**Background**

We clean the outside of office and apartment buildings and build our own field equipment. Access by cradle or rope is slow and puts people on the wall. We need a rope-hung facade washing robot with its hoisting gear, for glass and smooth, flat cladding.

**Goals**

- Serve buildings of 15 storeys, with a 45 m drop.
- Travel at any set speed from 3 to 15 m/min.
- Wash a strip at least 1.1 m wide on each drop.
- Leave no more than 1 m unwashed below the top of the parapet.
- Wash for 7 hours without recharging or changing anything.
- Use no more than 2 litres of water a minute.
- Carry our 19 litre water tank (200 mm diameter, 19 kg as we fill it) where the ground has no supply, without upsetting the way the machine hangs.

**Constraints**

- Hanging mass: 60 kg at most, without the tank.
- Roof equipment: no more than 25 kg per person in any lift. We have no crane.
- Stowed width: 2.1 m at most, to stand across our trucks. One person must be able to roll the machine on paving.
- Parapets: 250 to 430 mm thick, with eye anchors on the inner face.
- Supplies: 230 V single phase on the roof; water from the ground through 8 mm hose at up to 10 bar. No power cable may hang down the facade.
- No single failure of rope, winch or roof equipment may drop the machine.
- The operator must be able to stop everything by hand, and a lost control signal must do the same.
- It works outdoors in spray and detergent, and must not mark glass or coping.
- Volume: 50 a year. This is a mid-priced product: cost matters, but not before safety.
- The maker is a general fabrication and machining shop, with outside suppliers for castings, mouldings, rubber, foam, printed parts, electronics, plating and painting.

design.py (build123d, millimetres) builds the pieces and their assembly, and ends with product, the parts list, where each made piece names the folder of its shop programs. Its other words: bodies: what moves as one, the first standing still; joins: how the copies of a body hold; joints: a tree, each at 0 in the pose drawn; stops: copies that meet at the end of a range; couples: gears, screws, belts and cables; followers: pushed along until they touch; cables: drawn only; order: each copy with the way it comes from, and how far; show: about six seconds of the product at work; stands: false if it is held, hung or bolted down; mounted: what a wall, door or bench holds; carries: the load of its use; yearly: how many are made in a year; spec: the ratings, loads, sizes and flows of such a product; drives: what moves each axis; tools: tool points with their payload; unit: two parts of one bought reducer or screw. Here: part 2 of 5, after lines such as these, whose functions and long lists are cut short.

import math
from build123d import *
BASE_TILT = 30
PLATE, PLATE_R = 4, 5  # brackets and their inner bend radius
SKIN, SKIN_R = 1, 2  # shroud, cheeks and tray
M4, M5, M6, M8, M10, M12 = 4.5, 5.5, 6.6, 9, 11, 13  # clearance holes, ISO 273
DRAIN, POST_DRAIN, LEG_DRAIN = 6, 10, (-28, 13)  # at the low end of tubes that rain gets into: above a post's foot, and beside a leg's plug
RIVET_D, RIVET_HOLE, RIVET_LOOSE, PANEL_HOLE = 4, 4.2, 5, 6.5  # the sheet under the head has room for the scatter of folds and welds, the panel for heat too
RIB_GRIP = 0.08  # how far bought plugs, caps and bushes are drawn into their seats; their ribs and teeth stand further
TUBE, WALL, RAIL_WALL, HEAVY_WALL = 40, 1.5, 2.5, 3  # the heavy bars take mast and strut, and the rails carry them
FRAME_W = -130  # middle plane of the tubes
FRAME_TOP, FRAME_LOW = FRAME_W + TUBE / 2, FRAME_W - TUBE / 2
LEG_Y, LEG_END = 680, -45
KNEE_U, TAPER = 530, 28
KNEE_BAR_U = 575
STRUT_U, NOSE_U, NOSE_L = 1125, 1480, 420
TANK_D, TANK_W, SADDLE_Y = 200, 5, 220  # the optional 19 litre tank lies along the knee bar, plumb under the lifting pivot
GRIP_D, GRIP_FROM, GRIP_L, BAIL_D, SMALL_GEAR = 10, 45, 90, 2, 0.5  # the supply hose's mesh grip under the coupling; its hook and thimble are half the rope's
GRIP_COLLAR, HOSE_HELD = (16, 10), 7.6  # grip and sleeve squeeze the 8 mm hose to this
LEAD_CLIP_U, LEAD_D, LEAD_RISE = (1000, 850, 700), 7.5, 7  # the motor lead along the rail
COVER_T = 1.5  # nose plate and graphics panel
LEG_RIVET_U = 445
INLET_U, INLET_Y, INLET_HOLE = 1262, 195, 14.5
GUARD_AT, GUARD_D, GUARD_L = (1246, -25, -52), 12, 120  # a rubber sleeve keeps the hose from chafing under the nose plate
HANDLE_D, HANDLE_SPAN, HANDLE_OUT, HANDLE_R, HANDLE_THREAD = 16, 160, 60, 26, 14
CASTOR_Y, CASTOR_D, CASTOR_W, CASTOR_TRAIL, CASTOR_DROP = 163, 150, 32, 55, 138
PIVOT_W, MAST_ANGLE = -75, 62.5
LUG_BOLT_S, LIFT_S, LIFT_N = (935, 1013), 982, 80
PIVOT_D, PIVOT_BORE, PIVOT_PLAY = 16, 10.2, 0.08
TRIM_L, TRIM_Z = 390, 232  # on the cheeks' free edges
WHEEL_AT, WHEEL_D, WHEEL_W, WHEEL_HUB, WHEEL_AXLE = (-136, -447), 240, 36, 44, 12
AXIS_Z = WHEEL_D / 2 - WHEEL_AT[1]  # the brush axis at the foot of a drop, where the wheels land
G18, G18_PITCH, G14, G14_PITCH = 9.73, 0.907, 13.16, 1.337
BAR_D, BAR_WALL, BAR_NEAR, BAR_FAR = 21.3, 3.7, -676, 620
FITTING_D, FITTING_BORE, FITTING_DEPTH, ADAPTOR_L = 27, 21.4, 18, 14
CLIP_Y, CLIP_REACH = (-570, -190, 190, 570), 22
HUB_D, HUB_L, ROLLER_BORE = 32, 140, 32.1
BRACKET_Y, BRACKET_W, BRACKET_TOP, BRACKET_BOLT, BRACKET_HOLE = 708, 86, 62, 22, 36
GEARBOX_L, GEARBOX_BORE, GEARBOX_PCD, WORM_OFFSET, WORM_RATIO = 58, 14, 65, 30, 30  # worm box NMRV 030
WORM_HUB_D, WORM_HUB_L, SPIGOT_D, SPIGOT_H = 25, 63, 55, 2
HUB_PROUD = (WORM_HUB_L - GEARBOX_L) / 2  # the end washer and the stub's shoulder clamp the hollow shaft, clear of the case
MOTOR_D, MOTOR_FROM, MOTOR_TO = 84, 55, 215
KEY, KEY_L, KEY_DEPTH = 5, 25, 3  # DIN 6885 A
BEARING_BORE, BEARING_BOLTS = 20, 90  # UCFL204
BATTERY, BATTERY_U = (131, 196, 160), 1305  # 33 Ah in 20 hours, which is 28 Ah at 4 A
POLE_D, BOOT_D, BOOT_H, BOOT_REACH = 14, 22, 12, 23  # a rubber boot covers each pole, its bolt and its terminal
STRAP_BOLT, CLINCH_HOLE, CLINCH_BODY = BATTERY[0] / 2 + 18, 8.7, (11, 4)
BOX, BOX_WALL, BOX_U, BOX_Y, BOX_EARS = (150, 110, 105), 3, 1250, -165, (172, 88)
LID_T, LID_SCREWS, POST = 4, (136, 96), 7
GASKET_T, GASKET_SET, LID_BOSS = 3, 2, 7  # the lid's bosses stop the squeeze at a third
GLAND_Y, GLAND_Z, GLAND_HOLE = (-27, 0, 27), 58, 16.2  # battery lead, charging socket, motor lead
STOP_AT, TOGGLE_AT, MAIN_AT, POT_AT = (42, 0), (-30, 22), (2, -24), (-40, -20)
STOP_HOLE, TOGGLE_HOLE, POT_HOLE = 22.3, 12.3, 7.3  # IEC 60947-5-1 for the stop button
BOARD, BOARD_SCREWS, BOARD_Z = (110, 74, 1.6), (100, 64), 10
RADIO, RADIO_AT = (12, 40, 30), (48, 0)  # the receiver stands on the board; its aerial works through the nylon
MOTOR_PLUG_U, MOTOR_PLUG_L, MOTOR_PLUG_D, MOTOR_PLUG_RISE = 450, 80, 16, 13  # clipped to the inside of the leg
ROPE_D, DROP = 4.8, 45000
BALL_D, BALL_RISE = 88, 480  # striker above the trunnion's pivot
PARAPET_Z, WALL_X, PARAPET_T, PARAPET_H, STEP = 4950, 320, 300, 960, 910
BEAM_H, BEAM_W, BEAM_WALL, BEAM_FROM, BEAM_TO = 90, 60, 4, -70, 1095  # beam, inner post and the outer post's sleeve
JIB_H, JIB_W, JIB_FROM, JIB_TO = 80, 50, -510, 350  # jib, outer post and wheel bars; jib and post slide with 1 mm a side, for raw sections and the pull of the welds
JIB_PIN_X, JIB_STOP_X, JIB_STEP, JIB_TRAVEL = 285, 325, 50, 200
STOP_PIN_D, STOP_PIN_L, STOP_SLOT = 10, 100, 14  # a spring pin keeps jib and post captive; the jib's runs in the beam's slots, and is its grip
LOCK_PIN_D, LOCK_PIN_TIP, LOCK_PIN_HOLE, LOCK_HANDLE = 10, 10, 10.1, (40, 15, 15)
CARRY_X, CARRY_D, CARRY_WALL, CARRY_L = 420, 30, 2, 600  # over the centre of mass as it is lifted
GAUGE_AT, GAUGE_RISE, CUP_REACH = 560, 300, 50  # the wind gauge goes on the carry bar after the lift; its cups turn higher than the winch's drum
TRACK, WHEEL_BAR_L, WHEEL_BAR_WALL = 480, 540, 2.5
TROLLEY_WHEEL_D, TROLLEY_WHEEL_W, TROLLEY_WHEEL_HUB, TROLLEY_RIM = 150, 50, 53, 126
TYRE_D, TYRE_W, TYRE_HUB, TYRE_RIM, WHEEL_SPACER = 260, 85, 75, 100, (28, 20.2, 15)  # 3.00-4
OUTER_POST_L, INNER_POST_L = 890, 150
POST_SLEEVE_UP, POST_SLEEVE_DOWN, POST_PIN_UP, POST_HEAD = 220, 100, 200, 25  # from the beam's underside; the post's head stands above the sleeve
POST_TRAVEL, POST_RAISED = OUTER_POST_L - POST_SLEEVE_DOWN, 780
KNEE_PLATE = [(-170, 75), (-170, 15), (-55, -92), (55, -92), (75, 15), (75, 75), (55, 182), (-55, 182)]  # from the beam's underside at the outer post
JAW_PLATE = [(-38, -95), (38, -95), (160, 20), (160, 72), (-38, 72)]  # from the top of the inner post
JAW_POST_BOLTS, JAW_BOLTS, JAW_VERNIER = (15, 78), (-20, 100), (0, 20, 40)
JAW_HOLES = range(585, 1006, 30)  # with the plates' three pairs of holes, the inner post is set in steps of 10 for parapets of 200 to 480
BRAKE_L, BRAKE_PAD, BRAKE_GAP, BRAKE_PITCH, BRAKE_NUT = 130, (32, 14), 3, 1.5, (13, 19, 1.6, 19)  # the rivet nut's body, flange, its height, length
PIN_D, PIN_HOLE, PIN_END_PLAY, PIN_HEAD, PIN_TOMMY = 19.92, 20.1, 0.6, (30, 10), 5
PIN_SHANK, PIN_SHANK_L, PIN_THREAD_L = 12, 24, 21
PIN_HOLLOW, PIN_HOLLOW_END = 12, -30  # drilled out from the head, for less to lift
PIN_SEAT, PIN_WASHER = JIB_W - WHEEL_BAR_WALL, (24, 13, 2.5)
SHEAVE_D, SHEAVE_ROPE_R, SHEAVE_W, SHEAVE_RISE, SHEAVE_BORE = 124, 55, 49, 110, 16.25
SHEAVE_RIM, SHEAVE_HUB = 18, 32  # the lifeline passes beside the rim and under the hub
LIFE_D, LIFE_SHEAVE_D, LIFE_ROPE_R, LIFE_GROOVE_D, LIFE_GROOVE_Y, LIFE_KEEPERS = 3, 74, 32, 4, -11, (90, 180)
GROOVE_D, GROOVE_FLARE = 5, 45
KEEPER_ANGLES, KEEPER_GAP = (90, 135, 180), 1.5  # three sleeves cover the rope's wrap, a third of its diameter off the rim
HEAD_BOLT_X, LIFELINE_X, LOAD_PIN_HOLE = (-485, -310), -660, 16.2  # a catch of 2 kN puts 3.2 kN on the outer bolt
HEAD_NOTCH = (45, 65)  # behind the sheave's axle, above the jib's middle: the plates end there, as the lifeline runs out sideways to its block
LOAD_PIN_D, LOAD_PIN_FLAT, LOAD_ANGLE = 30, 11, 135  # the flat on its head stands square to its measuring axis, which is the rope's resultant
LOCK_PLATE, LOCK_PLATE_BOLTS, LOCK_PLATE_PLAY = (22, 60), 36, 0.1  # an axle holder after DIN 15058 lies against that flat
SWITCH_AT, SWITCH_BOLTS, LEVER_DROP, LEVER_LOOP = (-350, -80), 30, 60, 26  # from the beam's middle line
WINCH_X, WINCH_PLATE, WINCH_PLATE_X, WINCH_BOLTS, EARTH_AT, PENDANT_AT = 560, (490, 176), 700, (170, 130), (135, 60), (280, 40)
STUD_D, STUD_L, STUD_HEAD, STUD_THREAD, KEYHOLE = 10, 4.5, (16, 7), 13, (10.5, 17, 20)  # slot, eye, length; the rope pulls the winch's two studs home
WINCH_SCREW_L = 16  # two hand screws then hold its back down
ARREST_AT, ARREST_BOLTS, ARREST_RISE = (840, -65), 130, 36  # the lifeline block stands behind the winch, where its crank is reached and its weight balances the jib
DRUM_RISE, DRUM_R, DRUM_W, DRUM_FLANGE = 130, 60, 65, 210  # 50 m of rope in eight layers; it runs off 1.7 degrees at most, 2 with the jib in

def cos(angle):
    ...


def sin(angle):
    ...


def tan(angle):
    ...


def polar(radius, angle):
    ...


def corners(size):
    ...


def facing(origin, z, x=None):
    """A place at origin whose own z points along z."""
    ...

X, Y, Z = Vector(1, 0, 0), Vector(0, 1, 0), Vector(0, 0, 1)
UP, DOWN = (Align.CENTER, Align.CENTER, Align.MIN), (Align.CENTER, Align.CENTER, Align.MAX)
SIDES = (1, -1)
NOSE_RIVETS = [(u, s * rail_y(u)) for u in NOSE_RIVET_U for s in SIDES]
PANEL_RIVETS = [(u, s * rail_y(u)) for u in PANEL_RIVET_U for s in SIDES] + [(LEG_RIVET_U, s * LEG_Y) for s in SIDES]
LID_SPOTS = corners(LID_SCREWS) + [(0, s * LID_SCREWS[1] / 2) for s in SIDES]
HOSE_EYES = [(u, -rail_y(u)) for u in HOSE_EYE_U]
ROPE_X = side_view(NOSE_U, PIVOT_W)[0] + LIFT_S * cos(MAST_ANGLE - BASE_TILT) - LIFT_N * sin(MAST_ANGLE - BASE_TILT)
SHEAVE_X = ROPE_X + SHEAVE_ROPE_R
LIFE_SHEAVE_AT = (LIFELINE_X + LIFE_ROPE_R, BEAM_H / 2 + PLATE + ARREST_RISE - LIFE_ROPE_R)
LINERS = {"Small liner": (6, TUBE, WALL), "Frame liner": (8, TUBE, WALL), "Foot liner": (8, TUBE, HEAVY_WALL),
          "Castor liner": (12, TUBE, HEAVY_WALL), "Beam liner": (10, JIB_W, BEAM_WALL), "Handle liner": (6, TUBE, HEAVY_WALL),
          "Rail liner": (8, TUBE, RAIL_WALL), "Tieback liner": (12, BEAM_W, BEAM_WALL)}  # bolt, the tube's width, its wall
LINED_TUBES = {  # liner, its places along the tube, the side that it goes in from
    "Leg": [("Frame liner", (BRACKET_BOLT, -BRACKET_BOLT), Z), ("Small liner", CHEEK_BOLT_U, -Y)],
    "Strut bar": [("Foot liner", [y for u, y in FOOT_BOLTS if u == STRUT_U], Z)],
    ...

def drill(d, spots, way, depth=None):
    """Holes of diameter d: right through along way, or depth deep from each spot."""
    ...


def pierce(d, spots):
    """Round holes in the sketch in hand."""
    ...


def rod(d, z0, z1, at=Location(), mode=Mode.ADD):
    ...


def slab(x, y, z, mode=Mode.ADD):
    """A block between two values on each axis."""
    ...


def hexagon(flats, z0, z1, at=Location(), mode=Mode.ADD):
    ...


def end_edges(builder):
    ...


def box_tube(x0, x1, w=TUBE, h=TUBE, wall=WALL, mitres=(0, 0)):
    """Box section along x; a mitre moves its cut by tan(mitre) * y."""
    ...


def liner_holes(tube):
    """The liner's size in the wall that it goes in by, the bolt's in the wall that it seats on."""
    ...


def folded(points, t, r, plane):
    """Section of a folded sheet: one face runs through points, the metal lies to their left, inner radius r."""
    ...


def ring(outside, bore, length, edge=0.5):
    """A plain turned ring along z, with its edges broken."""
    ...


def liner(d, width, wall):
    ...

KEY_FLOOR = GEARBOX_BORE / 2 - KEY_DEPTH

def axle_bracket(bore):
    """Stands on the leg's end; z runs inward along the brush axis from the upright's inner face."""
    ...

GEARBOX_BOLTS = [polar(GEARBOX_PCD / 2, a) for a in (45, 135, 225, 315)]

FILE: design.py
def make_bearing_bracket():
    with BuildPart() as bracket:
        add(axle_bracket(BRACKET_HOLE))
        drill(M10, [(0, s * BEARING_BOLTS / 2) for s in SIDES], Z)
    return bracket.part


# ---------------------------------------------------------------- control box

def box_rim(plane):
    """The box's wall with its six screw posts."""
    with BuildSketch(plane) as rim:
        RectangleRounded(BOX[0], BOX[1], 7)
        Rectangle(BOX[0] - 2 * BOX_WALL, LID_SCREWS[1] - 2 * POST, mode=Mode.SUBTRACT)
        with GridLocations(LID_SCREWS[0] / 2, 0, 2, 1):
            Rectangle(LID_SCREWS[0] / 2 - 2 * POST, BOX[1] - 2 * BOX_WALL, mode=Mode.SUBTRACT)
        fillet(rim.face().inner_wires()[0].vertices(), 2)
    return rim.sketch


def make_control_box():
    with BuildPart() as box:
        with BuildSketch():
            RectangleRounded(BOX[0], BOX[1], 7)
            with GridLocations(0, BOX_EARS[1], 1, 2):
                SlotCenterToCenter(BOX_EARS[0], 18)
            pierce(M5, corners(BOX_EARS))
        extrude(amount=BOX_WALL)
        extrude(box_rim(Plane.XY), BOX[2])
        with Locations(*corners(BOARD_SCREWS)):
            Cylinder(4.5, BOARD_Z, align=UP)
        drill(4, [(x, y, BOARD_Z) for x, y in corners(BOARD_SCREWS)], -Z, 6)  # heat-set inserts M3
        drill(5, [(x, y, BOX[2]) for x, y in LID_SPOTS], -Z, 10)  # heat-set inserts M4
        drill(GLAND_HOLE, [(0, y, GLAND_Z) for y in GLAND_Y], -X, BOX[0])
    return box.part


def make_lid_gasket():
    with BuildPart() as gasket:
        extrude(box_rim(Plane.XY), GASKET_T)
        drill(LID_BOSS + 0.4, LID_SPOTS, Z)
    return gasket.part


def make_control_lid():
    with BuildPart() as lid:
        with BuildSketch():
            RectangleRounded(BOX[0], BOX[1], 7)
            pierce(STOP_HOLE, [STOP_AT])
            pierce(TOGGLE_HOLE, [TOGGLE_AT, MAIN_AT])
            pierce(POT_HOLE, [POT_AT])
        extrude(amount=LID_T)
        with Locations(*LID_SPOTS):
            Cylinder(LID_BOSS / 2, GASKET_SET, align=DOWN)
        with GridLocations(BOX[0] - 3 * BOX_WALL - 2, 0, 2, 1):  # ribs that stiffen the ends and centre the lid
            Box(BOX_WALL, LID_SCREWS[1] - 2 * POST - 4, 10, align=DOWN)
        drill(M4, LID_SPOTS, Z)
    return lid.part


def make_speed_board():
    with BuildPart() as board:
        with BuildSketch():
            Rectangle(BOARD[0], BOARD[1])
            pierce(3.2, corners(BOARD_SCREWS))
        extrude(amount=BOARD[2])
    return board.part


# ---------------------------------------------------------------- roof trolley

def make_beam():
    with BuildPart() as beam:
        box_tube(BEAM_FROM, BEAM_TO, BEAM_W, BEAM_H, BEAM_WALL)
        drill(LOCK_PIN_HOLE, [(JIB_PIN_X, 0, 0)], Y)
        drill(M10, [(x, 0, 0) for x in JAW_HOLES], Y)
        liner_holes("Beam")
        with BuildSketch(Plane.XZ):
            with Locations((JIB_STOP_X + JIB_TRAVEL / 2, 0)):
                SlotOverall(JIB_TRAVEL + STOP_PIN_D, STOP_SLOT)
        extrude(amount=BEAM_W, both=True, mode=Mode.SUBTRACT)
    return beam.part


def make_jib():
    """Slides in the beam and carries the head."""
    with BuildPart() as jib:
        box_tube(JIB_FROM, JIB_TO, JIB_W, JIB_H, BEAM_WALL)
        liner_holes("Jib")
        drill(M10, [(x, 0, 0) for x in range(JIB_PIN_X - JIB_TRAVEL, JIB_PIN_X + 1, JIB_STEP)], Y)
        drill(STOP_PIN_D, [(JIB_STOP_X, 0, 0)], Y)
    return jib.part


def make_carry_bar():
    return ring(CARRY_D, CARRY_D - 2 * CARRY_WALL, CARRY_L, 0)


def make_post_sleeve():
    """Stands beside the beam; x runs down from the beam's underside."""
    with BuildPart() as sleeve:
        box_tube(-POST_SLEEVE_UP, POST_SLEEVE_DOWN, BEAM_W, BEAM_H, BEAM_WALL)
        drill(LOCK_PIN_HOLE, [(-POST_PIN_UP, 0, 0)], Y)
    return sleeve.part


POST_STOP = -POST_SLEEVE_UP - STOP_PIN_D / 2


def make_outer_post():
    """Slides in its sleeve, and is pinned let down or raised."""
    with BuildPart() as post:
        box_tube(-POST_SLEEVE_UP - POST_HEAD, OUTER_POST_L, JIB_W, JIB_H, BEAM_WALL)
        drill(M10, [(x - POST_PIN_UP, 0, 0) for x in (0, POST_RAISED)], Y)
        drill(STOP_PIN_D, [(POST_STOP, 0, 0)], Z)
        drill(DRAIN, [(OUTER_POST_L - POST_DRAIN, 0, 0)], Y)
    return post.part


def make_inner_post():
    with BuildPart() as post:
        box_tube(0, INNER_POST_L, BEAM_W, BEAM_H, BEAM_WALL)
        drill(M10, [(x, 0, 0) for x in JAW_POST_BOLTS], Y)
        drill(DRAIN, [(INNER_POST_L - POST_DRAIN, 0, 0)], Y)
    return post.part


def make_knee_plate():
    """Welded between the beam and the outer post's sleeve, to spread the post's moment."""
    with BuildPart() as plate:
        with BuildSketch() as plan:
            Polygon(*KNEE_PLATE, align=None)
            fillet(plan.vertices(), 8)
        extrude(amount=PLATE)
    return plate.part


def make_jaw_plate():
    """A pair bolts the inner post to the beam."""
    with BuildPart() as plate:
        with BuildSketch() as plan:
            Polygon(*JAW_PLATE, align=None)
            fillet(plan.vertices(), 8)
            pierce(M10, [(0, -z) for z in JAW_POST_BOLTS] + [(x + step, BEAM_H / 2) for x in JAW_BOLTS for step in JAW_VERNIER])
        extrude(amount=PLATE)
    return plate.part


def make_wheel_bar():
    """The middle hole takes the brake's nut in one bar, and drains the others."""
    with BuildPart() as bar:
        box_tube(-WHEEL_BAR_L / 2, WHEEL_BAR_L / 2, JIB_H, JIB_W, WHEEL_BAR_WALL)
        drill(BRAKE_NUT[0], [(0, 0, 0)], Y)
        drill(M12, [(s * TRACK / 2, 0, 0) for s in SIDES], Z)
        drill(PIN_HOLE, [(s * TRACK / 2, 0, 0) for s in SIDES], Z, JIB_W)
    return bar.part


def make_beam_liner():
    return liner(*LINERS["Beam liner"])


def make_tieback_liner():
    return liner(*LINERS["Tieback liner"])


PIN_RUN, OUTER_PIN_RUN = TROLLEY_WHEEL_HUB + PIN_END_PLAY, WHEEL_SPACER[2] + TYRE_HUB + PIN_END_PLAY


def wheel_pin(run):
    """Passes at full size through the wheel bar's wall at z = 0, and is nutted to the far wall; a tommy bar holds the head."""
    with BuildPart() as pin:
        rod(PIN_SHANK, -PIN_SEAT - PIN_SHANK_L, -PIN_SEAT)
        rod(PIN_D, -PIN_SEAT, run)
        rod(PIN_HEAD[0], run, run + PIN_HEAD[1])
        chamfer(end_edges(pin), 1)
        rod(PIN_HOLLOW, PIN_HOLLOW_END, run + PIN_HEAD[1], mode=Mode.SUBTRACT)
        drill(PIN_TOMMY, [(0, 0, run + PIN_HEAD[1] / 2)], Y)
    return pin.part


def make_wheel_pin():
    return wheel_pin(PIN_RUN)


def make_outer_pin():
    return wheel_pin(OUTER_PIN_RUN)


def make_wheel_spacer():
    return ring(*WHEEL_SPACER)


GROOVE_ROOT, LIFE_GROOVE_ROOT, LIFE_GROOVE_Z = SHEAVE_ROPE_R - ROPE_D / 2, LIFE_ROPE_R - LIFE_D / 2, SHEAVE_W / 2 - LIFE_GROOVE_Y


def rope_groove(root, d, z):
    with BuildSketch(Plane.XZ) as groove:
        tip = root + d / 2 * (1 - 1 / sin(GROOVE_FLARE / 2))
        Polygon((tip, z), *[(tip + 20, z - s * 20 * tan(GROOVE_FLARE / 2)) for s in SIDES], align=None)
        fillet(groove.vertices().sort_by(Axis.X)[0], d / 2)
    revolve(groove.sketch, axis=Axis.Z, mode=Mode.SUBTRACT)


def make_sheave():
    with BuildPart() as sheave:
        add(ring(SHEAVE_HUB, SHEAVE_BORE, SHEAVE_W))
        with Locations((0, 0, (SHEAVE_W - SHEAVE_RIM) / 2)):
            add(ring(SHEAVE_D, SHEAVE_BORE, SHEAVE_RIM))
        rope_groove(GROOVE_ROOT, GROOVE_D, SHEAVE_W / 2)
    return sheave.part


def make_lifeline_sheave():
    with BuildPart() as sheave:
        add(ring(LIFE_SHEAVE_D, SHEAVE_BORE, SHEAVE_W))
        rope_groove(LIFE_GROOVE_ROOT, LIFE_GROOVE_D, LIFE_GROOVE_Z)
    return sheave.part


def make_head_sleeve():
    return ring(PIVOT_D - PIVOT_PLAY, PIVOT_BORE, JIB_W)


def keepers(centre, d, angles, gap):
    return [(centre[0] + x, centre[1] + z) for x, z in (polar((d + PIVOT_D) / 2 + gap, a) for a in angles)]


KEEPERS = keepers((SHEAVE_X, SHEAVE_RISE), SHEAVE_D, KEEPER_ANGLES, KEEPER_GAP) + keepers(LIFE_SHEAVE_AT, LIFE_SHEAVE_D, LIFE_KEEPERS, LIFE_D / 3)
HEAD_BOLTS = [(x, 0) for x in HEAD_BOLT_X] + [LIFE_SHEAVE_AT, *KEEPERS]
LOCK_PLATE_AT = Pos(SHEAVE_X, SHEAVE_RISE) * Rot(0, 0, LOAD_ANGLE) * Pos(LOAD_PIN_FLAT + LOCK_PLATE_PLAY + LOCK_PLATE[0] / 2, 0)
LOCK_PLATE_SCREWS = [(LOCK_PLATE_AT * Pos(0, s * LOCK_PLATE_BOLTS / 2)).position for s in SIDES]
SWITCH_SCREWS = [(SWITCH_AT[0] + s * SWITCH_BOLTS / 2, SWITCH_AT[1]) for s in SIDES]


def make_head_plate():
    with BuildPart() as plate:
        with BuildSketch() as plan:
            back, tip, top, foot = HEAD_BOLT_X[1] + 25, KEEPERS[-1][0] - 20, KEEPERS[0][1] + 20, SWITCH_AT[1] - 20
            Polygon((back, foot), (back, JIB_H / 2), (SHEAVE_X + HEAD_NOTCH[0], HEAD_NOTCH[1]), (SHEAVE_X + 25, top), (SHEAVE_X - 60, top),
                    (tip, LIFE_SHEAVE_AT[1] + 35), (tip, LIFE_SHEAVE_AT[1] - 25), (SHEAVE_X, -55), (SWITCH_AT[0] - 40, foot), align=None)
            fillet(plan.vertices(), 15)
            pierce(M10, HEAD_BOLTS)
            pierce(LOAD_PIN_HOLE, [(SHEAVE_X, SHEAVE_RISE)])
            pierce(M6, LOCK_PLATE_SCREWS)
            pierce(M5, SWITCH_SCREWS)
        extrude(amount=PLATE)
    return plate.part


WINCH_STUDS, WINCH_SCREWS = ([(WINCH_X + a * WINCH_BOLTS[0] / 2, s * WINCH_BOLTS[1] / 2) for s in SIDES] for a in (-1, 1))
ARREST_SCREWS = [(ARREST_AT[0] + s * ARREST_BOLTS / 2, ARREST_AT[1]) for s in SIDES]


def make_winch_plate():
    slot, eye, length = KEYHOLE
    with BuildPart() as plate:
        with BuildSketch():
            with Locations((WINCH_PLATE_X, 0)):
                RectangleRounded(*WINCH_PLATE, 12)
            with Locations(*[(x + length / 2, y) for x, y in WINCH_STUDS]):
                SlotCenterToCenter(length, slot, mode=Mode.SUBTRACT)
            pierce(eye, [(x + length, y) for x, y in WINCH_STUDS])
            pierce(M8, WINCH_SCREWS + ARREST_SCREWS)
            pierce(M5, [(WINCH_X + EARTH_AT[0], EARTH_AT[1])])  # earth stud; its seat is masked from the anodising
        extrude(amount=PLATE)
    return plate.part


def make_lock_plate():
    with BuildPart() as plate:
        with BuildSketch():
            RectangleRounded(*LOCK_PLATE, 3)
            pierce(M6, [(0, s * LOCK_PLATE_BOLTS / 2) for s in SIDES])
        extrude(amount=PLATE)
    return plate.part


# ---------------------------------------------------------------- bought: fasteners

HEX_BOLT = {5: (8, 3.5), 6: (10, 4), 8: (13, 5.3), 10: (16, 6.4)}  # ISO 4017: flats, head
LOCK_NUT = {5: (8, 4.7, 6.2), 6: (10, 5.2, 7), 8: (13, 6.8, 9.2), 10: (16, 8.4, 11.4), 12: (18, 10.8, 14.4)}  # ISO 7040: flats, hexagon, height


def make_bolt(d, length):
    flats, head = HEX_BOLT[d]
    with BuildPart() as bolt:
        hexagon(flats, 0, head)
        rod(d, -length, 0)
    return bolt.part


def make_nut(d):
    flats, body, height = LOCK_NUT[d]
    with BuildPart() as nut:
        hexagon(flats, 0, body)
        rod(0.88 * flats, body, height)
        drill(d, [(0, 0, 0)], Z)
    return nut.part


def make_pan_screw(d, length):
    head, height = {3: (5.6, 2.4), 4: (8, 3.1)}[d]
    with BuildPart() as screw:
        rod(head, 0, height)
        fillet(screw.edges().sort_by(Axis.Z)[-1], height / 2)
        rod(d, -length, 0)
    return screw.part


def make_set_screw(length):
    with BuildPart() as screw:
        rod(6, -length, 0)
        hexagon(3, -2.8, 0, mode=Mode.SUBTRACT)
    return screw.part


def make_insert(d, length):
    with BuildPart() as insert:
        rod(d + 1, -length, 0)
        drill(d, [(0, 0, 0)], Z)
    return insert.part


def make_clinch_nut():
    with BuildPart() as nut:
        rod(CLINCH_BODY[0], 0, CLINCH_BODY[1])
        rod(CLINCH_HOLE, -0.9, 0)
        drill(6, [(0, 0, 0)], Z)
    return nut.part


def make_rivet(grip, head=8.4):
    with BuildPart() as rivet:
        rod(head, 0, 1.6)
        chamfer(rivet.edges().sort_by(Axis.Z)[-1], 1)
        rod(RIVET_D, -grip, 0)
        rod(5.8, -grip - 3, -grip)
    return rivet.part


def make_spring_pin(d, length):
    return ring(d, 0.6 * d, length, 0.3)


def make_key():
    with BuildPart() as key:
        with BuildSketch():
            SlotOverall(KEY_L, KEY)
        extrude(amount=KEY)
    return key.part


def make_eye_bolt(d, length):
    """Head as DIN 580."""
    with BuildPart() as eye:
        rod(d, -length, 0)
        rod(2.5 * d, 0, 0.35 * d)
        with Locations((0, 0, 0.35 * d)):
            Cone(1.2 * d, 0.28 * d, 0.45 * d, align=UP)
        with Locations(facing((0, 0, 2.25 * d + 0.1), Y)):
            Torus(1.75 * d, d / 2)
    return eye.part


def make_panel_nut(d, flats, height):
    with BuildPart() as nut:
        hexagon(flats, 0, height)
        drill(d, [(0, 0, 0)], Z)
    return nut.part


def make_tube_plug(wall):
    with BuildPart() as plug:
        Box(TUBE, TUBE, 4, align=UP)
        fillet(plug.edges().group_by(Axis.Z)[-1], 2)
        Box(TUBE - 2 * wall + RIB_GRIP, TUBE - 2 * wall + RIB_GRIP, 13, align=DOWN)
        Box(TUBE - 2 * wall - 4, TUBE - 2 * wall - 4, 13, align=DOWN, mode=Mode.SUBTRACT)
    return plug.part


def make_tube_cap(d, wall):
    with BuildPart() as cap:
        rod(d, 0, 5)
        fillet(cap.edges().sort_by(Axis.Z)[-1], 2)
        rod(d - 2 * wall + RIB_GRIP, -11, 0)
        rod(d - 2 * wall - 4, -11, 0, mode=Mode.SUBTRACT)
    return cap.part


def make_edge_trim():
    """The sheet's edge lies on the y axis, the sheet toward -x."""
    with BuildPart() as trim:
        slab((-6.5, 1.5), (-TRIM_L / 2, TRIM_L / 2), (-2, 2))
        fillet(trim.edges().filter_by(Axis.Y).group_by(Axis.X)[-1], 1.5)
        Box(20, TRIM_L, SKIN, align=(Align.MAX, Align.CENTER, Align.CENTER), mode=Mode.SUBTRACT)
    return trim.part


def make_axle_cap():
    with BuildPart() as cap:
        rod(23, 0, 8.5)
        fillet(cap.edges().sort_by(Axis.Z)[-1], 6)
        drill(WHEEL_AXLE - RIB_GRIP, [(0, 0, 0)], Z, 6.5)
    return cap.part


PLUNGER_NOSE, PLUNGER_TRAVEL = 20, 6


def make_plunger_body():
    with BuildPart() as body:
        rod(12, -PLUNGER_NOSE, 0)
        hexagon(14, 0, 7)
        drill(6.06, [(0, 0, 0)], Z)
    return body.part


def make_plunger_knob():
    with BuildPart() as knob:
        rod(25, 19, 31.3)
        fillet(end_edges(knob), 4)
        rod(15, 7.3, 19)
        rod(6, -PLUNGER_NOSE - PLUNGER_TRAVEL, 7.3)
    return knob.part


# ---------------------------------------------------------------- bought: wheels and castors

RIM_D = WHEEL_D - 36


def make_wheel_centre():
    with BuildPart() as centre:
        with BuildSketch(Plane.XY.offset(WHEEL_HUB / 2)):
            Circle(RIM_D / 2)
            with BuildSketch(mode=Mode.SUBTRACT) as windows:
                Circle(RIM_D / 2 - 9)
                Circle(24, mode=Mode.SUBTRACT)
                with PolarLocations(RIM_D / 4, 5):
                    Rectangle(RIM_D / 2, 17, mode=Mode.SUBTRACT)
                fillet(windows.vertices(), 5)
        extrude(amount=WHEEL_W / 2 - 5, both=True)
        rod(34, 0, WHEEL_HUB)
        drill(WHEEL_AXLE + 0.3, [(0, 0, 0)], Z)
    return centre.part


def tyre(outside, inside, width, edge, middle=0):
    with BuildPart() as piece:
        rod(outside, middle - width / 2, middle + width / 2)
        fillet(end_edges(piece), edge)
        drill(inside, [(0, 0, 0)], Z)
    return piece.part


def make_wheel_tyre():
    return tyre(WHEEL_D, RIM_D, WHEEL_W, 12, WHEEL_HUB / 2)


CASTOR_AXLE = facing((-CASTOR_TRAIL, 0, -CASTOR_DROP), Y)
CASTOR_CORE, CASTOR_STEM = CASTOR_D - 44, 58


def make_castor_stem():
    with BuildPart() as stem:
        rod(12, -24, CASTOR_STEM)
        hexagon(24, -6, 0)
        rod(62, -12, -6)
        rod(20, -25, -22.2)
    return stem.part


def make_castor_fork():
    with BuildPart() as fork:
        with BuildSketch(Plane.XZ) as side:
            Polygon((30, -19), (-48, -19), (-CASTOR_TRAIL - 16, -CASTOR_DROP - 14), (-CASTOR_TRAIL + 10, -CASTOR_DROP - 14), (30, -36), align=None)
            fillet(side.vertices().group_by(Axis.Y)[0], 10)
        extrude(amount=23, both=True)
        slab((-100, 100), (-20.5, 20.5), (-200, -22), Mode.SUBTRACT)
        rod(66, -19, -12.2)
        drill(12.2, [(0, 0, 0)], -Z, 23)
        rod(10, -23, 23, CASTOR_AXLE)
        hexagon(16, 23, 29, CASTOR_AXLE)
        hexagon(16, -29, -23, CASTOR_AXLE)
    return fork.part


def make_castor_pedal():
    with BuildPart() as pedal:
        extrude(folded([(-140, -42), (-100, -42), (-70, -26), (-36, -26)], 4, 6, Plane.XZ), 20.5, both=True)
    return pedal.part


def dished_centre(outside, width, hub, bore, middle=0):
    with BuildPart() as centre:
        rod(outside, middle - width / 2, middle + width / 2)
        for s in SIDES:
            drill(outside - 12, [(0, 0, middle + 4 * s)], Z * s, width)
        rod(bore + 16, middle - hub / 2, middle + hub / 2)
        drill(bore, [(0, 0, 0)], Z)
    return centre.part


def make_castor_wheel():
    return dished_centre(CASTOR_CORE, CASTOR_W, 40.6, 10.2)


def make_castor_tyre():
    return tyre(CASTOR_D, CASTOR_CORE, CASTOR_W, 9)


def make_outer_wheel():
    return dished_centre(TYRE_RIM, 55, TYRE_HUB, 20)


def make_outer_tyre():
    return tyre(TYRE_D, TYRE_RIM, TYRE_W, 36)


def make_trolley_wheel():
    return dished_centre(TROLLEY_RIM, TROLLEY_WHEEL_W, TROLLEY_WHEEL_HUB, 20)


def make_trolley_tyre():
    return tyre(TROLLEY_WHEEL_D, TROLLEY_RIM, TROLLEY_WHEEL_W, 6)


def make_brake_nut():
    """A rivet nut as set, its flange on z = 0."""
    body, flange, height, length = BRAKE_NUT
    with BuildPart() as nut:
        rod(flange, 0, height)
        rod(body, -length, 0)
        rod(body + 3, -WHEEL_BAR_WALL - 2, -WHEEL_BAR_WALL)
        drill(10, [(0, 0, 0)], Z)
    return nut.part


def make_brake_screw():
    """The face of its pad is z = 0."""
    with BuildPart() as screw:
        rod(10, -BRAKE_L - 14, -BRAKE_PAD[1])
        rod(7, -BRAKE_PAD[1], -BRAKE_PAD[1] / 2)
        with Locations(Pos(0, 0, -BRAKE_L) * Rot(180, 0, 0)):
            add(make_star_knob())
    return screw.part


def make_brake_pad():
    """It clips onto the screw's tip."""
    with BuildPart() as pad:
        rod(BRAKE_PAD[0], -BRAKE_PAD[1], 0)
        chamfer(pad.edges().sort_by(Axis.Z)[0], 6)
        drill(7, [(0, 0, -BRAKE_PAD[1])], Z, BRAKE_PAD[1] / 2)
    return pad.part


# ---------------------------------------------------------------- bought: brush drive

WORM = facing((0, WORM_OFFSET, GEARBOX_L / 2), X, Y)  # z runs along the motor
MOTOR_GLAND = (MOTOR_TO - 18, WORM_OFFSET - MOTOR_D / 2 - 12, GEARBOX_L / 2)


def make_gearbox_case():
    with BuildPart() as case:
        slab((-40, 40), (-40, 57), (0, GEARBOX_L))
        fillet(case.edges().filter_by(Axis.Z), 8)
        rod(SPIGOT_D, -SPIGOT_H, GEARBOX_L + SPIGOT_H)
        rod(50, 40, 47, WORM)
        rod(MOTOR_D, 47, MOTOR_FROM, WORM)
        rod(52, 15, GEARBOX_L - 15, mode=Mode.SUBTRACT)  # oil bath
        rod(22, -24, 24, WORM, Mode.SUBTRACT)
        rod(12.1, -36, MOTOR_FROM, WORM, Mode.SUBTRACT)
        drill(WORM_HUB_D + 0.1, [(0, 0, 0)], Z)
        drill(6, GEARBOX_BOLTS, Z, 11)
    return case.part


def make_worm_wheel():
    with BuildPart() as wheel:
        rod(WORM_HUB_D, -HUB_PROUD, GEARBOX_L + HUB_PROUD)
        rod(44.6, 15.1, GEARBOX_L - 15.1)
        drill(GEARBOX_BORE, [(0, 0, 0)], Z)
        slab((-KEY / 2, KEY / 2), (0, KEY_FLOOR + KEY + 0.3), (-HUB_PROUD, GEARBOX_L + HUB_PROUD), Mode.SUBTRACT)
    return wheel.part


def make_motor_stator():
    with BuildPart() as stator:
        rod(MOTOR_D, MOTOR_FROM, MOTOR_TO, WORM)
        fillet(stator.edges().sort_by(Axis.X)[-1], 5)
        rod(18, 0, 16, facing(MOTOR_GLAND, Y))
        rod(56, MOTOR_FROM + 12, MOTOR_TO - 14, WORM, Mode.SUBTRACT)  # inside the magnets
        rod(12.1, MOTOR_FROM, MOTOR_TO - 4, WORM, Mode.SUBTRACT)
    return stator.part


def make_motor_rotor():
    with BuildPart() as rotor:
        rod(12, -35.9, MOTOR_TO - 4.1, WORM)
        rod(15, -18, 18, WORM)  # worm
        rod(54, MOTOR_FROM + 20, MOTOR_TO - 48, WORM)  # armature
        rod(28, MOTOR_TO - 42, MOTOR_TO - 22, WORM)  # commutator
    return rotor.part


BEARING_RING, BEARING_GRUB = 28.2, 29.5


def make_bearing_housing():
    with BuildPart() as housing:
        with BuildSketch():
            Circle(30)
            Polygon((10.5, -49.7), (27.3, -12.3), (27.3, 12.3), (10.5, 49.7), (-10.5, 49.7), (-27.3, 12.3), (-27.3, -12.3), (-10.5, -49.7), align=None)
            with GridLocations(0, BEARING_BOLTS, 1, 2):
                Circle(11.6)
                Circle(6, mode=Mode.SUBTRACT)
        extrude(amount=12)
        rod(56, 12, 25.5)
        drill(BEARING_RING + 0.1, [(0, 0, 0)], Z)
        rod(38.1, 10.95, 19.05, mode=Mode.SUBTRACT)  # raceway
    return housing.part


def make_bearing_ring():
    with BuildPart() as inner:
        rod(BEARING_RING, 2.3, 33.3)
        rod(38, 11, 19)  # the balls
        drill(BEARING_BORE, [(0, 0, 0)], Z)
        drill(6, [(0, 0, BEARING_GRUB)], X, 20)
    return inner.part


# ---------------------------------------------------------------- bought: water

def make_nozzle():
    with BuildPart() as nozzle:
        rod(G18, -7, 0)
        hexagon(13, 0, 7)
        rod(10, 7, 14)
        drill(5, [(0, 0, -7)], Z, 17)
        drill(1.5, [(0, 0, 0)], Z)
        slab((-6, 6), (-0.8, 0.8), (12, 14), Mode.SUBTRACT)
    return nozzle.part


def elbow(thread, length, flats, rise, reach, mouth):
    """A right-angled fitting: thread down z, outlet along x."""
    with BuildPart() as piece:
        rod(thread, -length, 0)
        hexagon(flats, 0, 5)
        slab((-7, 7), (-7, 7), (5, rise + 7))
        rod(13, 7, reach, facing((0, 0, rise), X))
        drill(5.6, [(0, 0, -length)], Z, length + rise + 3)
        drill(5, [(0, 0, rise)], X, reach - 3)
        drill(mouth, [(reach, 0, rise)], -X, 14)
    return piece.part


def make_feed_elbow():
    return elbow(G18, 7, 15, 18, 24, 8.1)

def make_side_nozzle():
    return elbow(G14, 8, 17, 15, 42, 1.5)


INLET_NECK, INLET_RISE, INLET_REACH = 24, 20, 26


def make_inlet_elbow():
    with BuildPart() as inlet:
        add(elbow(14, INLET_NECK, 19, INLET_RISE, INLET_REACH, 8.1))
        drill(8.1, [(0, 0, -INLET_NECK)], Z, 14)
    return inlet.part


def make_hose_coupling():
    with BuildPart() as coupling:
        rod(14, -24, 24)
        chamfer(end_edges(coupling), 1.5)
        rod(19, -10, 10)  # release sleeve
        drill(5, [(0, 0, 0)], Z)
        for s in SIDES:
            drill(8, [(0, 0, 12 * s)], Z * s, 12)
    return coupling.part


REGULATOR_L, REGULATOR_SEAT, REGULATOR_STEM = 70, 15, (8.1, 14)  # the stem fills the inlet's push-in bore


def make_regulator():
    with BuildPart() as regulator:
        rod(18, -REGULATOR_L / 2, REGULATOR_L / 2)
        rod(34, -20, 20)
        rod(REGULATOR_STEM[0], -REGULATOR_L / 2 - REGULATOR_STEM[1], -REGULATOR_L / 2)
        drill(5, [(0, 0, 0)], Z)
        drill(8, [(0, 0, REGULATOR_L / 2 - REGULATOR_SEAT)], Z, REGULATOR_SEAT)
    return regulator.part


def make_bar_cap():
    with BuildPart() as cap:
        rod(FITTING_D, -FITTING_DEPTH, 3)
        fillet(cap.edges().sort_by(Axis.Z)[-1], 2)
        drill(FITTING_BORE, [(0, 0, 0)], -Z, FITTING_DEPTH)
    return cap.part


def make_bar_adaptor():
    with BuildPart() as adaptor:
        rod(FITTING_D, -FITTING_DEPTH, ADAPTOR_L)
        drill(FITTING_BORE, [(0, 0, 0)], -Z, FITTING_DEPTH)
        drill(G14, [(0, 0, 3)], Z, ADAPTOR_L)
        drill(8, [(0, 0, 0)], Z)
    return adaptor.part


def make_hose_stop():
    with BuildPart() as stop:
        rod(26, 0, 16)
        fillet(end_edges(stop), 3)
        drill(8, [(0, 0, 0)], Z)
    return stop.part


def make_hose_guard():
    return ring(GUARD_D, HOSE_HELD, GUARD_L)


def make_hose_grip():
    with BuildPart() as grip:
        rod(GRIP_D, 0, GRIP_L)
        rod(GRIP_COLLAR[0], 0, GRIP_COLLAR[1])  # mesh and bail are swaged into it
        drill(HOSE_HELD, [(0, 0, 0)], Z, GRIP_L)
    return grip.part


def make_pipe_clip():
    with BuildPart() as clip:
        rod(BAR_D + 6, -7.5, 7.5, facing((0, 0, 0), Y))
        slab((-CLIP_REACH - 8, 0), (-7.5, 7.5), (-BAR_D / 2 - 3, -BAR_D / 2 - 1))
        drill(BAR_D, [(0, 0, 0)], Y)
        drill(6.4, [(-CLIP_REACH, 0, 0)], Z)
    return clip.part


VALVE_BALL, VALVE_L = 12, 33
VALVE_STEM = facing((0, 0, VALVE_BALL), Y, Z)


def make_valve_body():
    with BuildPart() as body:
        rod(G14, -9, 0)
        hexagon(20, 0, VALVE_L)
        rod(10, 0, 17, VALVE_STEM)
        drill(8, [(0, 0, 0)], Z)
        drill(G14, [(0, 0, VALVE_L)], -Z, 9)
        rod(12.2, -6.1, 6.1, VALVE_STEM, Mode.SUBTRACT)
        rod(5.2, 0, 17, VALVE_STEM, Mode.SUBTRACT)
    return body.part


def make_valve_handle():
    with BuildPart() as handle:
        rod(12, -6, 6, VALVE_STEM)
        rod(5, 0, 18, VALVE_STEM)
        with BuildSketch(Plane(VALVE_STEM).offset(17.3)):
            Circle(6)
            SlotOverall(28, 7)
        extrude(amount=12)
        drill(8, [(0, 0, 0)], Z)
    return handle.part


# ---------------------------------------------------------------- bought: electrics

POLES = [(s * 42, 17 - BATTERY[1] / 2) for s in SIDES]  # plus, minus


def make_battery():
    with BuildPart() as battery:
        Box(*BATTERY, align=UP)
        fillet(battery.edges().filter_by(Axis.Z), 6)
        with Locations(*[(x, y, BATTERY[2]) for x, y in POLES]):
            Cylinder(POLE_D / 2, 2, align=UP)
        drill(5, [(x, y, BATTERY[2] + 2) for x, y in POLES], -Z, 11)
    return battery.part


def make_ring_terminal():
    with BuildPart() as terminal:
        rod(11, 0, 1)
        slab((0, 12), (-3, 3), (0, 1))
        slab((10, 24), (-3.5, 3.5), (0, 7))
        drill(5.3, [(0, 0, 0)], Z)
    return terminal.part


def make_terminal_fuse():
    with BuildPart() as fuse:
        add(make_ring_terminal())
        slab((BOOT_REACH, 53), (-8, 8), (0, 24))
    return fuse.part


def make_pole_boot():
    """Stands on the battery's top, stretched over the pole and the terminal's insulated barrel."""
    with BuildPart() as boot:
        rod(BOOT_D, 0, BOOT_H)
        slab((0, BOOT_REACH), (-6, 6), (0, BOOT_H))
        fillet(boot.edges().group_by(Axis.Z)[-1], 2)
        drill(POLE_D - RIB_GRIP, [(0, 0, 0)], Z, 9)
        slab((0, BOOT_REACH), (-3.5, 3.5), (0, 9), Mode.SUBTRACT)
    return boot.part


def make_lead_clip(d, rise):
    with BuildPart() as clip:
        Box(25, 20, 2, align=UP)
        rod(d + 4, -5, 5, facing((0, 0, rise), X))
        drill(d, [(0, 0, rise)], X)
        slab((-6, 6), (-d / 3, d / 3), (rise, 2 * rise), Mode.SUBTRACT)
    return clip.part


def make_gland():
    with BuildPart() as gland:
        rod(18, 5.5, 23)
        fillet(gland.edges().sort_by(Axis.Z)[-1], 4)
        hexagon(19, 0, 5.5)
        hexagon(19, 7, 15)
        rod(16, -9, 0)
        drill(8, [(0, 0, 0)], Z)
    return gland.part


def make_charge_socket():
    with BuildPart() as socket:
        rod(16, -12, 9)
        rod(19, 0, 2)
        drill(12.5, [(0, 0, 9)], -Z, 9)
        slab((-1, 1), (5, 7), (0, 9))  # key
        with GridLocations(6, 0, 2, 1):
            Cylinder(1.2, 7, align=UP)
            Cylinder(1.2, 17, align=DOWN)
    return socket.part


def make_socket_cap():
    with BuildPart() as cap:
        rod(20, 2, 11)
        drill(16, [(0, 0, 0)], Z, 9)
    return cap.part


def make_stop_body():
    with BuildPart() as body:
        rod(29.5, 0, 11)
        rod(22, -30, 0)
        drill(18.2, [(0, 0, 11)], -Z, 8)
        with Locations((0, 0, -30)), GridLocations(10, 9, 2, 2):
            Box(0.8, 4.8, 7, align=DOWN)
    return body.part


def make_stop_head():
    with BuildPart() as head:
        rod(40, 18, 33)
        fillet(head.edges().sort_by(Axis.Z)[-1], 8)
        rod(18, 7, 18)
    return head.part


def make_toggle_body(ways, poles):
    """The panel's back is z = 0."""
    with BuildPart() as body:
        Box(29, 19, 20, align=DOWN)
        rod(12, 0, 12)
        drill(8.1, [(0, 0, 12)], -Z, 8.1)
        with Locations((0, 0, -20)), GridLocations(19 / (ways - 1), 10.5, ways, poles):
            Box(0.8, 6.3, 8, align=DOWN)
    return body.part


def make_toggle_lever():
    with BuildPart() as lever:
        with Locations((0, 0, 8)):
            Sphere(4)
            Cone(1.8, 3, 21, align=UP)
    return lever.part


def make_pot_body():
    """The panel's back is z = 0."""
    with BuildPart() as body:
        rod(16.5, -8.5, 0)
        rod(7, 0, 7)
        with Locations((0, -9, -3.5)), GridLocations(5, 0, 3, 1):
            Box(2.2, 17, 0.5)
        drill(6.1, [(0, 0, -1.5)], Z, 9)
    return body.part


def make_pot_shaft():
    with BuildPart() as shaft:
        rod(6, -1.4, 20)
        slab((-3, 3), (1.5, 4), (8, 20), Mode.SUBTRACT)
    return shaft.part


def make_speed_knob():
    with BuildPart() as knob:
        with BuildSketch(Plane.XY.offset(8)):
            Circle(10)
            with PolarLocations(10.3, 12):
                Circle(1.2, mode=Mode.SUBTRACT)
        extrude(amount=16)
        add(make_pot_shaft(), mode=Mode.SUBTRACT)
    return knob.part


PLUG_H = 22


def make_board_plug(poles):
    with BuildPart() as plug:
        Box(5.08 * poles + 2, 8.6, 12, align=UP)
        Box(5.08 * poles, 8, PLUG_H, align=UP)
    return plug.part


def make_radio_receiver():
    with BuildPart() as radio:
        Box(*RADIO, align=UP)
        fillet(radio.edges().filter_by(Axis.Z), 2)
    return radio.part


def make_motor_plug():
    """Plug and socket, mated, along z."""
    with BuildPart() as plug:
        rod(MOTOR_PLUG_D, -MOTOR_PLUG_L / 2, MOTOR_PLUG_L / 2)
        chamfer(end_edges(plug), 2)
        rod(20, -9, 9)  # coupling ring
        for s in SIDES:
            drill(LEAD_D, [(0, 0, s * MOTOR_PLUG_L / 4)], Z * s, MOTOR_PLUG_L / 4)
    return plug.part


def make_star_knob():
    with BuildPart() as knob:
        with BuildSketch(Plane.XY.offset(13)) as star:
            Circle(20)
            with PolarLocations(22.4, 7):
                Circle(6, mode=Mode.SUBTRACT)
            fillet(star.vertices(), 2.4)
        extrude(amount=13)
        rod(14, 0, 13)
        drill(8, [(0, 0, 0)], Z, 14)
    return knob.part


def make_winch_screw():
    with BuildPart() as screw:
        add(make_star_knob())
        rod(8, -WINCH_SCREW_L, 14)
    return screw.part


def make_winch_stud():
    """A shoulder screw; its shoulder seats on z = 0."""
    with BuildPart() as stud:
        rod(STUD_HEAD[0], STUD_L, STUD_L + STUD_HEAD[1])
        chamfer(end_edges(stud), 0.5)
        rod(STUD_D, 0, STUD_L)
        rod(8, -STUD_THREAD, 0)
        hexagon(5, STUD_L + 3, STUD_L + STUD_HEAD[1], mode=Mode.SUBTRACT)
    return stud.part


def make_lock_pin():
    with BuildPart() as pin:
        with BuildSketch(Plane.XY.offset(2.5)):
            SlotOverall(*LOCK_HANDLE[:2])
        extrude(amount=LOCK_HANDLE[2])
        fillet(end_edges(pin), 1.5)
        rod(14, 0, 2.5)
        rod(8, 0, LOCK_HANDLE[2] + 6.5)  # release button
        rod(LOCK_PIN_D, -BEAM_W - LOCK_PIN_TIP, 0)
        chamfer(pin.edges().sort_by(Axis.Z)[0], 1.5)
    return pin.part


# ---------------------------------------------------------------- bought: rope gear and winch

HOOK_WIRE, HOOK_SMALL, HOOK_BIG, HOOK_SPAN = 11, 14.5, 24.5, 70
HOOK_INSIDE, HOOK_LOW = HOOK_SMALL + HOOK_SPAN + HOOK_BIG - HOOK_WIRE, HOOK_SMALL - HOOK_WIRE / 2
HOOK_LEAN = math.degrees(math.asin((HOOK_BIG - HOOK_SMALL) / HOOK_SPAN))
GATE, GATE_L = Pos(0, 0, HOOK_LOW) * Rot(0, HOOK_LEAN, 0) * Pos(HOOK_SMALL, 0, 0), HOOK_SPAN * cos(HOOK_LEAN)
GATE_TONGUE = (5, -5, GATE_L + 5)


def make_snap_hook():
    """The eye bears in its narrow end at the origin."""
    with BuildPart() as hook:
        with BuildLine(Plane.XZ):
            top = CenterArc((0, HOOK_LOW + HOOK_SPAN), HOOK_BIG, -HOOK_LEAN, 180 + 2 * HOOK_LEAN)
            bottom = CenterArc((0, HOOK_LOW), HOOK_SMALL, 180 + HOOK_LEAN, 180 - 2 * HOOK_LEAN)
            Line(top @ 1, bottom @ 0)
        with BuildSketch(Plane(GATE)):
            Circle(HOOK_WIRE / 2)
        sweep()
        rod(*GATE_TONGUE, GATE, Mode.SUBTRACT)
    return hook.part


def make_hook_gate():
    with BuildPart() as gate:
        rod(HOOK_WIRE, 0, GATE_L, GATE)
        rod(*GATE_TONGUE, GATE)
        rod(HOOK_WIRE + 4, GATE_L - 32, GATE_L - 8, GATE)  # locking sleeve
    return gate.part


THIMBLE_TOP = 90


def make_rope_eye():
    with BuildPart() as eye:
        with Locations(facing((0, 0, 11), Y)):
            Torus(15, 4)
        rod(7, 26, 55)
        rod(13, 55, THIMBLE_TOP)
    return eye.part


def small(gear):
    return scale(gear, SMALL_GEAR, about=(0, 0, 0))


def make_striker_ball():
    with BuildPart() as ball:
        Sphere(BALL_D / 2)
        drill(ROPE_D, [(0, 0, 0)], Z)
        rod(BALL_D, BALL_D / 2 - 10, BALL_D, mode=Mode.SUBTRACT)
    return ball.part


def make_striker_cap():
    return ring(BALL_D - 10, ROPE_D, 10, 2)


DRUM = facing((0, 0, DRUM_RISE), Y, X)
WINCH_BOX = ((-55, 55), (DRUM_W / 2 + 55, DRUM_W / 2 + 185), (DRUM_RISE + 60, DRUM_RISE + 120))
GEAR_END, MOTOR_END = (DRUM * Pos(0, 0, s * (DRUM_W / 2 + 5)) for s in (-1, 1))
WINCH_SOCKETS = [facing((WINCH_BOX[0][s > 0], y, DRUM_RISE + 90), X * s) for s, y in ((-1, 125), (-1, 165), (1, 125))]  # limit switch, load pin, earth
SOCKET_THREAD, WINCH_PLUG_L = 9, 40


def make_winch_case():
    half = DRUM_W / 2
    with BuildPart() as case:
        slab((-100, 100), (-80, 80), (0, 14))
        with GridLocations(0, DRUM_W + 16, 1, 2):
            Box(150, 6, DRUM_RISE, align=UP)
        rod(DRUM_FLANGE + 12, -half - 11, half + 11, DRUM)  # the guard closes the drum in, but for the rope's slot
        rod(DRUM_FLANGE + 6, -half - 5, half + 5, DRUM, Mode.SUBTRACT)
        slab((-DRUM_FLANGE, -40), (-half, half), (DRUM_RISE - DRUM_FLANGE / 2 + 8, DRUM_RISE - DRUM_R + 10), Mode.SUBTRACT)
        rod(70, -120, -70, GEAR_END)  # geared limit switch
        rod(10, 0, 90, Pos(0, WINCH_BOX[1][1] - 20, WINCH_BOX[2][1]))  # aerial
        rod(156, -70, 0, GEAR_END)  # gearbox
        rod(156, 0, 20, MOTOR_END)
        rod(126, 20, 190, MOTOR_END)  # motor
        rod(144, 190, 250, MOTOR_END)  # brake and fan cowl
        with BuildSketch(Plane(MOTOR_END).offset(20)):
            with PolarLocations(65, 20):
                Rectangle(12, 3)
        extrude(amount=170)
        slab(*WINCH_BOX)  # inverter, contactor, load limiter, radio receiver and fuse
        rod(44, 0, 40, facing((WINCH_BOX[0][1], 175, DRUM_RISE + 90), X))  # mains inlet, IEC 60309
        rod(28, 0, 14, Pos(0, WINCH_BOX[1][0] + 35, WINCH_BOX[2][1]))  # key switch: work or rig
        for socket in WINCH_SOCKETS:
            rod(12, -SOCKET_THREAD - 1, 0, socket, Mode.SUBTRACT)
        rod(30.1, -20, DRUM_W + 30, GEAR_END, Mode.SUBTRACT)
        rod(14.1, -65, DRUM_W + 250, GEAR_END, Mode.SUBTRACT)
        rod(136, -60, -20, GEAR_END, Mode.SUBTRACT)  # gear chamber
        rod(66, 35, 175, MOTOR_END, Mode.SUBTRACT)  # inside the stator
        rod(126, 196, 236, MOTOR_END, Mode.SUBTRACT)
        drill(8, corners(WINCH_BOLTS), Z, 14)
    return case.part


def make_winch_drum():
    with BuildPart() as drum:
        rod(2 * DRUM_R - ROPE_D, -DRUM_W / 2, DRUM_W / 2, DRUM)
        rod(30, -25, DRUM_W + 29.9, GEAR_END)
        rod(120, -40, -25, GEAR_END)  # last gear
        rod(DRUM_FLANGE, 1, 5, GEAR_END)
        rod(DRUM_FLANGE, -5, -1, MOTOR_END)
        drill(15, [DRUM.position], Y)
    return drum.part


def make_winch_rotor():
    """Its shaft runs through the drum to the gears."""
    with BuildPart() as rotor:
        rod(14, -64.9, DRUM_W + 249.9, GEAR_END)
        rod(20, -58, -41, GEAR_END)  # pinion
        rod(65, 65, 145, MOTOR_END)  # cage
        rod(110, 202, 208, MOTOR_END)  # brake disc
    return rotor.part


def make_winch_plug():
    with BuildPart() as plug:
        rod(15, 0, WINCH_PLUG_L)
        chamfer(plug.edges().sort_by(Axis.Z)[-1], 3)
        rod(12, -SOCKET_THREAD, 0)
    return plug.part


def make_pendant():
    with BuildPart() as pendant:
        Box(66, 200, 48, align=UP)
        fillet(pendant.edges().filter_by(Axis.Z), 12)
        with Locations((0, 5, 48)), GridLocations(30, 34, 2, 2):  # up, down, brush start, brush off
            Cylinder(10, 6, align=UP)
        rod(26, 48, 58, Pos(0, 66))  # speed
        rod(18, 0, 4, facing((-33, 5, 24), -X))  # rig: held with up or down
    return pendant.part


def make_pendant_stop():
    with BuildPart() as head:
        rod(40, 12, 26)
        fillet(head.edges().sort_by(Axis.Z)[-1], 8)
        rod(26, 0, 12)
    return head.part


def make_limit_switch():
    """Its back lies on z = 0, the two screws on the x axis."""
    with BuildPart() as switch:
        slab((-21, 21), (-LEVER_DROP - 16, 18), (0, 30))
        fillet(switch.edges().filter_by(Axis.Z), 4)
        drill(M5, [(s * SWITCH_BOLTS / 2, 0, 0) for s in SIDES], Z)
        drill(8.1, [(0, -LEVER_DROP, 0)], Z, 20)
    return switch.part


LEVER_L = SWITCH_AT[0] - ROPE_X


def make_limit_lever():
    """A rod that ends in a loop round the rope."""
    middle = -JIB_W / 2 - PLATE
    with BuildPart() as lever:
        rod(8, middle - 6, 19.9, Pos(0, -LEVER_DROP))
        rod(5, 0, LEVER_L - LEVER_LOOP, facing((0, -LEVER_DROP, middle), -X))
        with Locations(facing((-LEVER_L, -LEVER_DROP, middle), Y, Z)):
            Torus(LEVER_LOOP, 3)
    return lever.part


def make_wind_gauge():
    """Clamped round the carry bar, which runs along y; siren and battery are in its case."""
    with BuildPart() as gauge:
        rod(CARRY_D + 10, -12, 12, facing((0, 0, 0), Y))
        rod(16, 0, GAUGE_RISE)
        rod(54, GAUGE_RISE - 70, GAUGE_RISE)
        drill(CARRY_D, [(0, 0, 0)], Y)
        drill(6.1, [(0, 0, GAUGE_RISE)], -Z, 20)
    return gauge.part


def make_wind_cups():
    """The top of the gauge's case is z = 0."""
    with BuildPart() as cups:
        rod(6, -19.9, 28)
        for angle in (0, 120, 240):
            rod(5, 0, CUP_REACH - 16, Rot(0, 0, angle) * facing((0, 0, 24), X))
            with Locations(Rot(0, 0, angle) * facing((CUP_REACH, 0, 24), Y)):
                Cone(18, 5, 24, align=UP)
                Cone(16, 4, 22, align=UP, mode=Mode.SUBTRACT)
    return cups.part


HEAD_W, LOAD_PIN_HEAD, LOAD_PIN_THREAD = JIB_W + 2 * PLATE, 24, 21
LOAD_PIN_L = HEAD_W + 0.2


def make_load_pin():
    """The sheave's axle, which weighs the rope's pull along x; its head bears on z = 0, and its nut on its own shoulder."""
    with BuildPart() as pin:
        rod(LOAD_PIN_D, 0, LOAD_PIN_HEAD)
        slab((LOAD_PIN_FLAT, LOAD_PIN_D), (-LOAD_PIN_D, LOAD_PIN_D), (0, LOAD_PIN_HEAD), Mode.SUBTRACT)
        rod(PIVOT_D, -LOAD_PIN_L, 0)
        rod(12, -LOAD_PIN_L - LOAD_PIN_THREAD, 0)
    return pin.part


ARREST_D, ARREST_W, ARREST_FOOT, ARREST_MOUTH, ARREST_EYE = 250, 80, 14, -105, (135, 0, 50)


def make_lifeline_block():
    """Stands on its foot; the wire leaves toward -x, and the strop's eye is at the back."""
    reel = facing((0, 0, ARREST_FOOT + ARREST_D / 2 + 2), -Y, X)
    with BuildPart() as block:
        rod(ARREST_D, -ARREST_W / 2, ARREST_W / 2, reel)
        fillet(block.edges().filter_by(GeomType.CIRCLE), 22)
        Box(ARREST_BOLTS + 30, 40, 70, align=UP)
        rod(20, 0, -ARREST_MOUTH, facing((0, 0, ARREST_RISE), -X))
        slab((0, ARREST_EYE[0]), (-5, 5), (ARREST_EYE[2] - 20, ARREST_EYE[2] + 20))
        rod(40, -5, 5, facing(ARREST_EYE, Y))
        rod(50, 0, ARREST_W / 2 + 12, reel)  # the lowering crank, with its grip folded in
        rod(14, 0, 110, reel * facing((0, 0, ARREST_W / 2 + 12), Y))
        drill(20, [ARREST_EYE], Y)
        drill(8, [(s * ARREST_BOLTS / 2, 0) for s in SIDES], Z, ARREST_FOOT)
    return block.part


ANCHORS = [facing((WALL_X + PARAPET_T, s * 150 - STEP / 2, -PARAPET_H / 2), X, Z) for s in SIDES]  # the building's own: one for the tieback, one for the lifeline


def make_parapet():
    """The top of the wall that is washed."""
    with BuildPart() as parapet:
        slab((WALL_X, WALL_X + PARAPET_T), (-STEP - TRACK / 2 - 60, TRACK / 2 + 60), (-PARAPET_H, 0))
    return parapet.part


# ---------------------------------------------------------------- where every copy stands

PLACES = {}  # piece: [(the station that it belongs to, its place), ...]


def put(piece, station, *places):
    PLACES.setdefault(piece, []).extend((station, place) for place in places)


FLIP = Rot(180, 0, 0)


def bolt(station, d, length, grip, places):
    """Hexagon bolts with their heads at places, and lock nuts behind the grip (none if it is 0)."""
    put(f"Bolt M{d}x{length}", station, *places)
    if grip:
        put(f"Nut M{d}", station, *[place * Pos(0, 0, -grip) * FLIP for place in places])


BONDED = []  # each liner with its tube


def lined(tube, station, place):
    """A tube with its liners."""
    put(tube, station, place)
    for piece, spots, side in LINED_TUBES[tube]:
        _, width, wall = LINERS[piece]
        for x in spots:
            put(piece, station, place * facing(X * x + side * (wall - width / 2), side))
            BONDED.append([f"{name}-{len(PLACES[name])}" for name in (piece, tube)])


def collar(piece, station, place, shaft, length, screw=6):
    put(piece, station, place)
    put(f"Set screw M6x{screw}", station, place * facing((shaft / 2 + screw, 0, length / 2), X))


def roller(half, station, middle):
    put("Roller hub", station, middle * Pos(0, 0, -HUB_L / 2))
    put(half, station, middle, middle * FLIP)


def copies(piece, shape):
    return [place * shape for _, place in PLACES[piece]]


HANG = Pos(0, 0, AXIS_Z)
BASE = HANG * Rot(0, BASE_TILT, 0) * Rot(0, 0, 180)  # u, toward the motor's side, w
UNDER = BASE * Pos(0, 0, FRAME_LOW - COVER_T)
MAST = BASE * facing((NOSE_U, 0, PIVOT_W), Y, (-cos(MAST_ANGLE), 0, sin(MAST_ANGLE)))
STRUT = BASE * facing((STRUT_U, 0, 0), Y, Z)
HOOK = Pos((MAST * Pos(LIFT_S, LIFT_N)).position)
ROOF = Pos(0, 0, PARAPET_Z)
ENDS = {"near": -1, "far": 1}

# Base frame and what hangs under it
for s, turn in ((1, Rot()), (-1, FLIP)):
    leg = BASE * Pos(0, s * LEG_Y, FRAME_W) * turn
    lined("Leg", "base", leg)
    lined("Rail", "base", leg * Pos(KNEE_U, 0) * Rot(0, 0, -TAPER))
    put("Tube plug", "base", leg * facing((LEG_END, 0, 0), -X, Y))
    put("Nose plug", "base", BASE * facing((NOSE_U, s * NOSE_L / 2, FRAME_W), Y * s, X))
put("Knee bar", "base", BASE * Pos(KNEE_BAR_U, 0, FRAME_W) * Rot(0, 0, 90))
put("Tank saddle", "base", *[BASE * facing((0, s * SADDLE_Y + PLATE / 2, 0), -Y, X) for s in SIDES])
for name, u in (("Strut bar", STRUT_U), ("Nose bar", NOSE_U)):
    lined(name, "base", BASE * Pos(u, 0, FRAME_W) * Rot(0, 0, 90))
put("Handle", "handle", BASE * facing((NOSE_U + TUBE / 2, 0, FRAME_W), X, Y))
HANDLE_BOLTS = [BASE * facing((NOSE_U - TUBE / 2, s * HANDLE_SPAN / 2, FRAME_W), -X) for s in SIDES]
put("Large washer", "handle", *HANDLE_BOLTS)
bolt("handle", 6, 50, 0, [head * Pos(0, 0, 1.6) for head in HANDLE_BOLTS])
put("Nose plate", "nose plate", UNDER)
put("Nose rivet", "nose plate", *[UNDER * Pos(*p) * FLIP for p in NOSE_RIVETS])
put("Graphics panel", "panel", UNDER)
for u, y in PANEL_RIVETS:
    put("Panel rivet" if u == LEG_RIVET_U else "Rail rivet", "panel", UNDER * Pos(u, y) * FLIP)
HOSE_RING, HANGER_RING = (UNDER * Pos(*p) * FLIP for p in HOSE_EYES)
put("Frame eye", "eyes", HOSE_RING, HANGER_RING)
put("Nut M8", "eyes", *[eye * Pos(0, 0, -TUBE - COVER_T) * FLIP for eye in (HOSE_RING, HANGER_RING)])
INLET = UNDER * facing((INLET_U, INLET_Y, 0), -Z, -Y)
put("Inlet elbow", "inlet", INLET)
put("Inlet nut", "inlet", INLET * Pos(0, 0, -COVER_T) * FLIP)
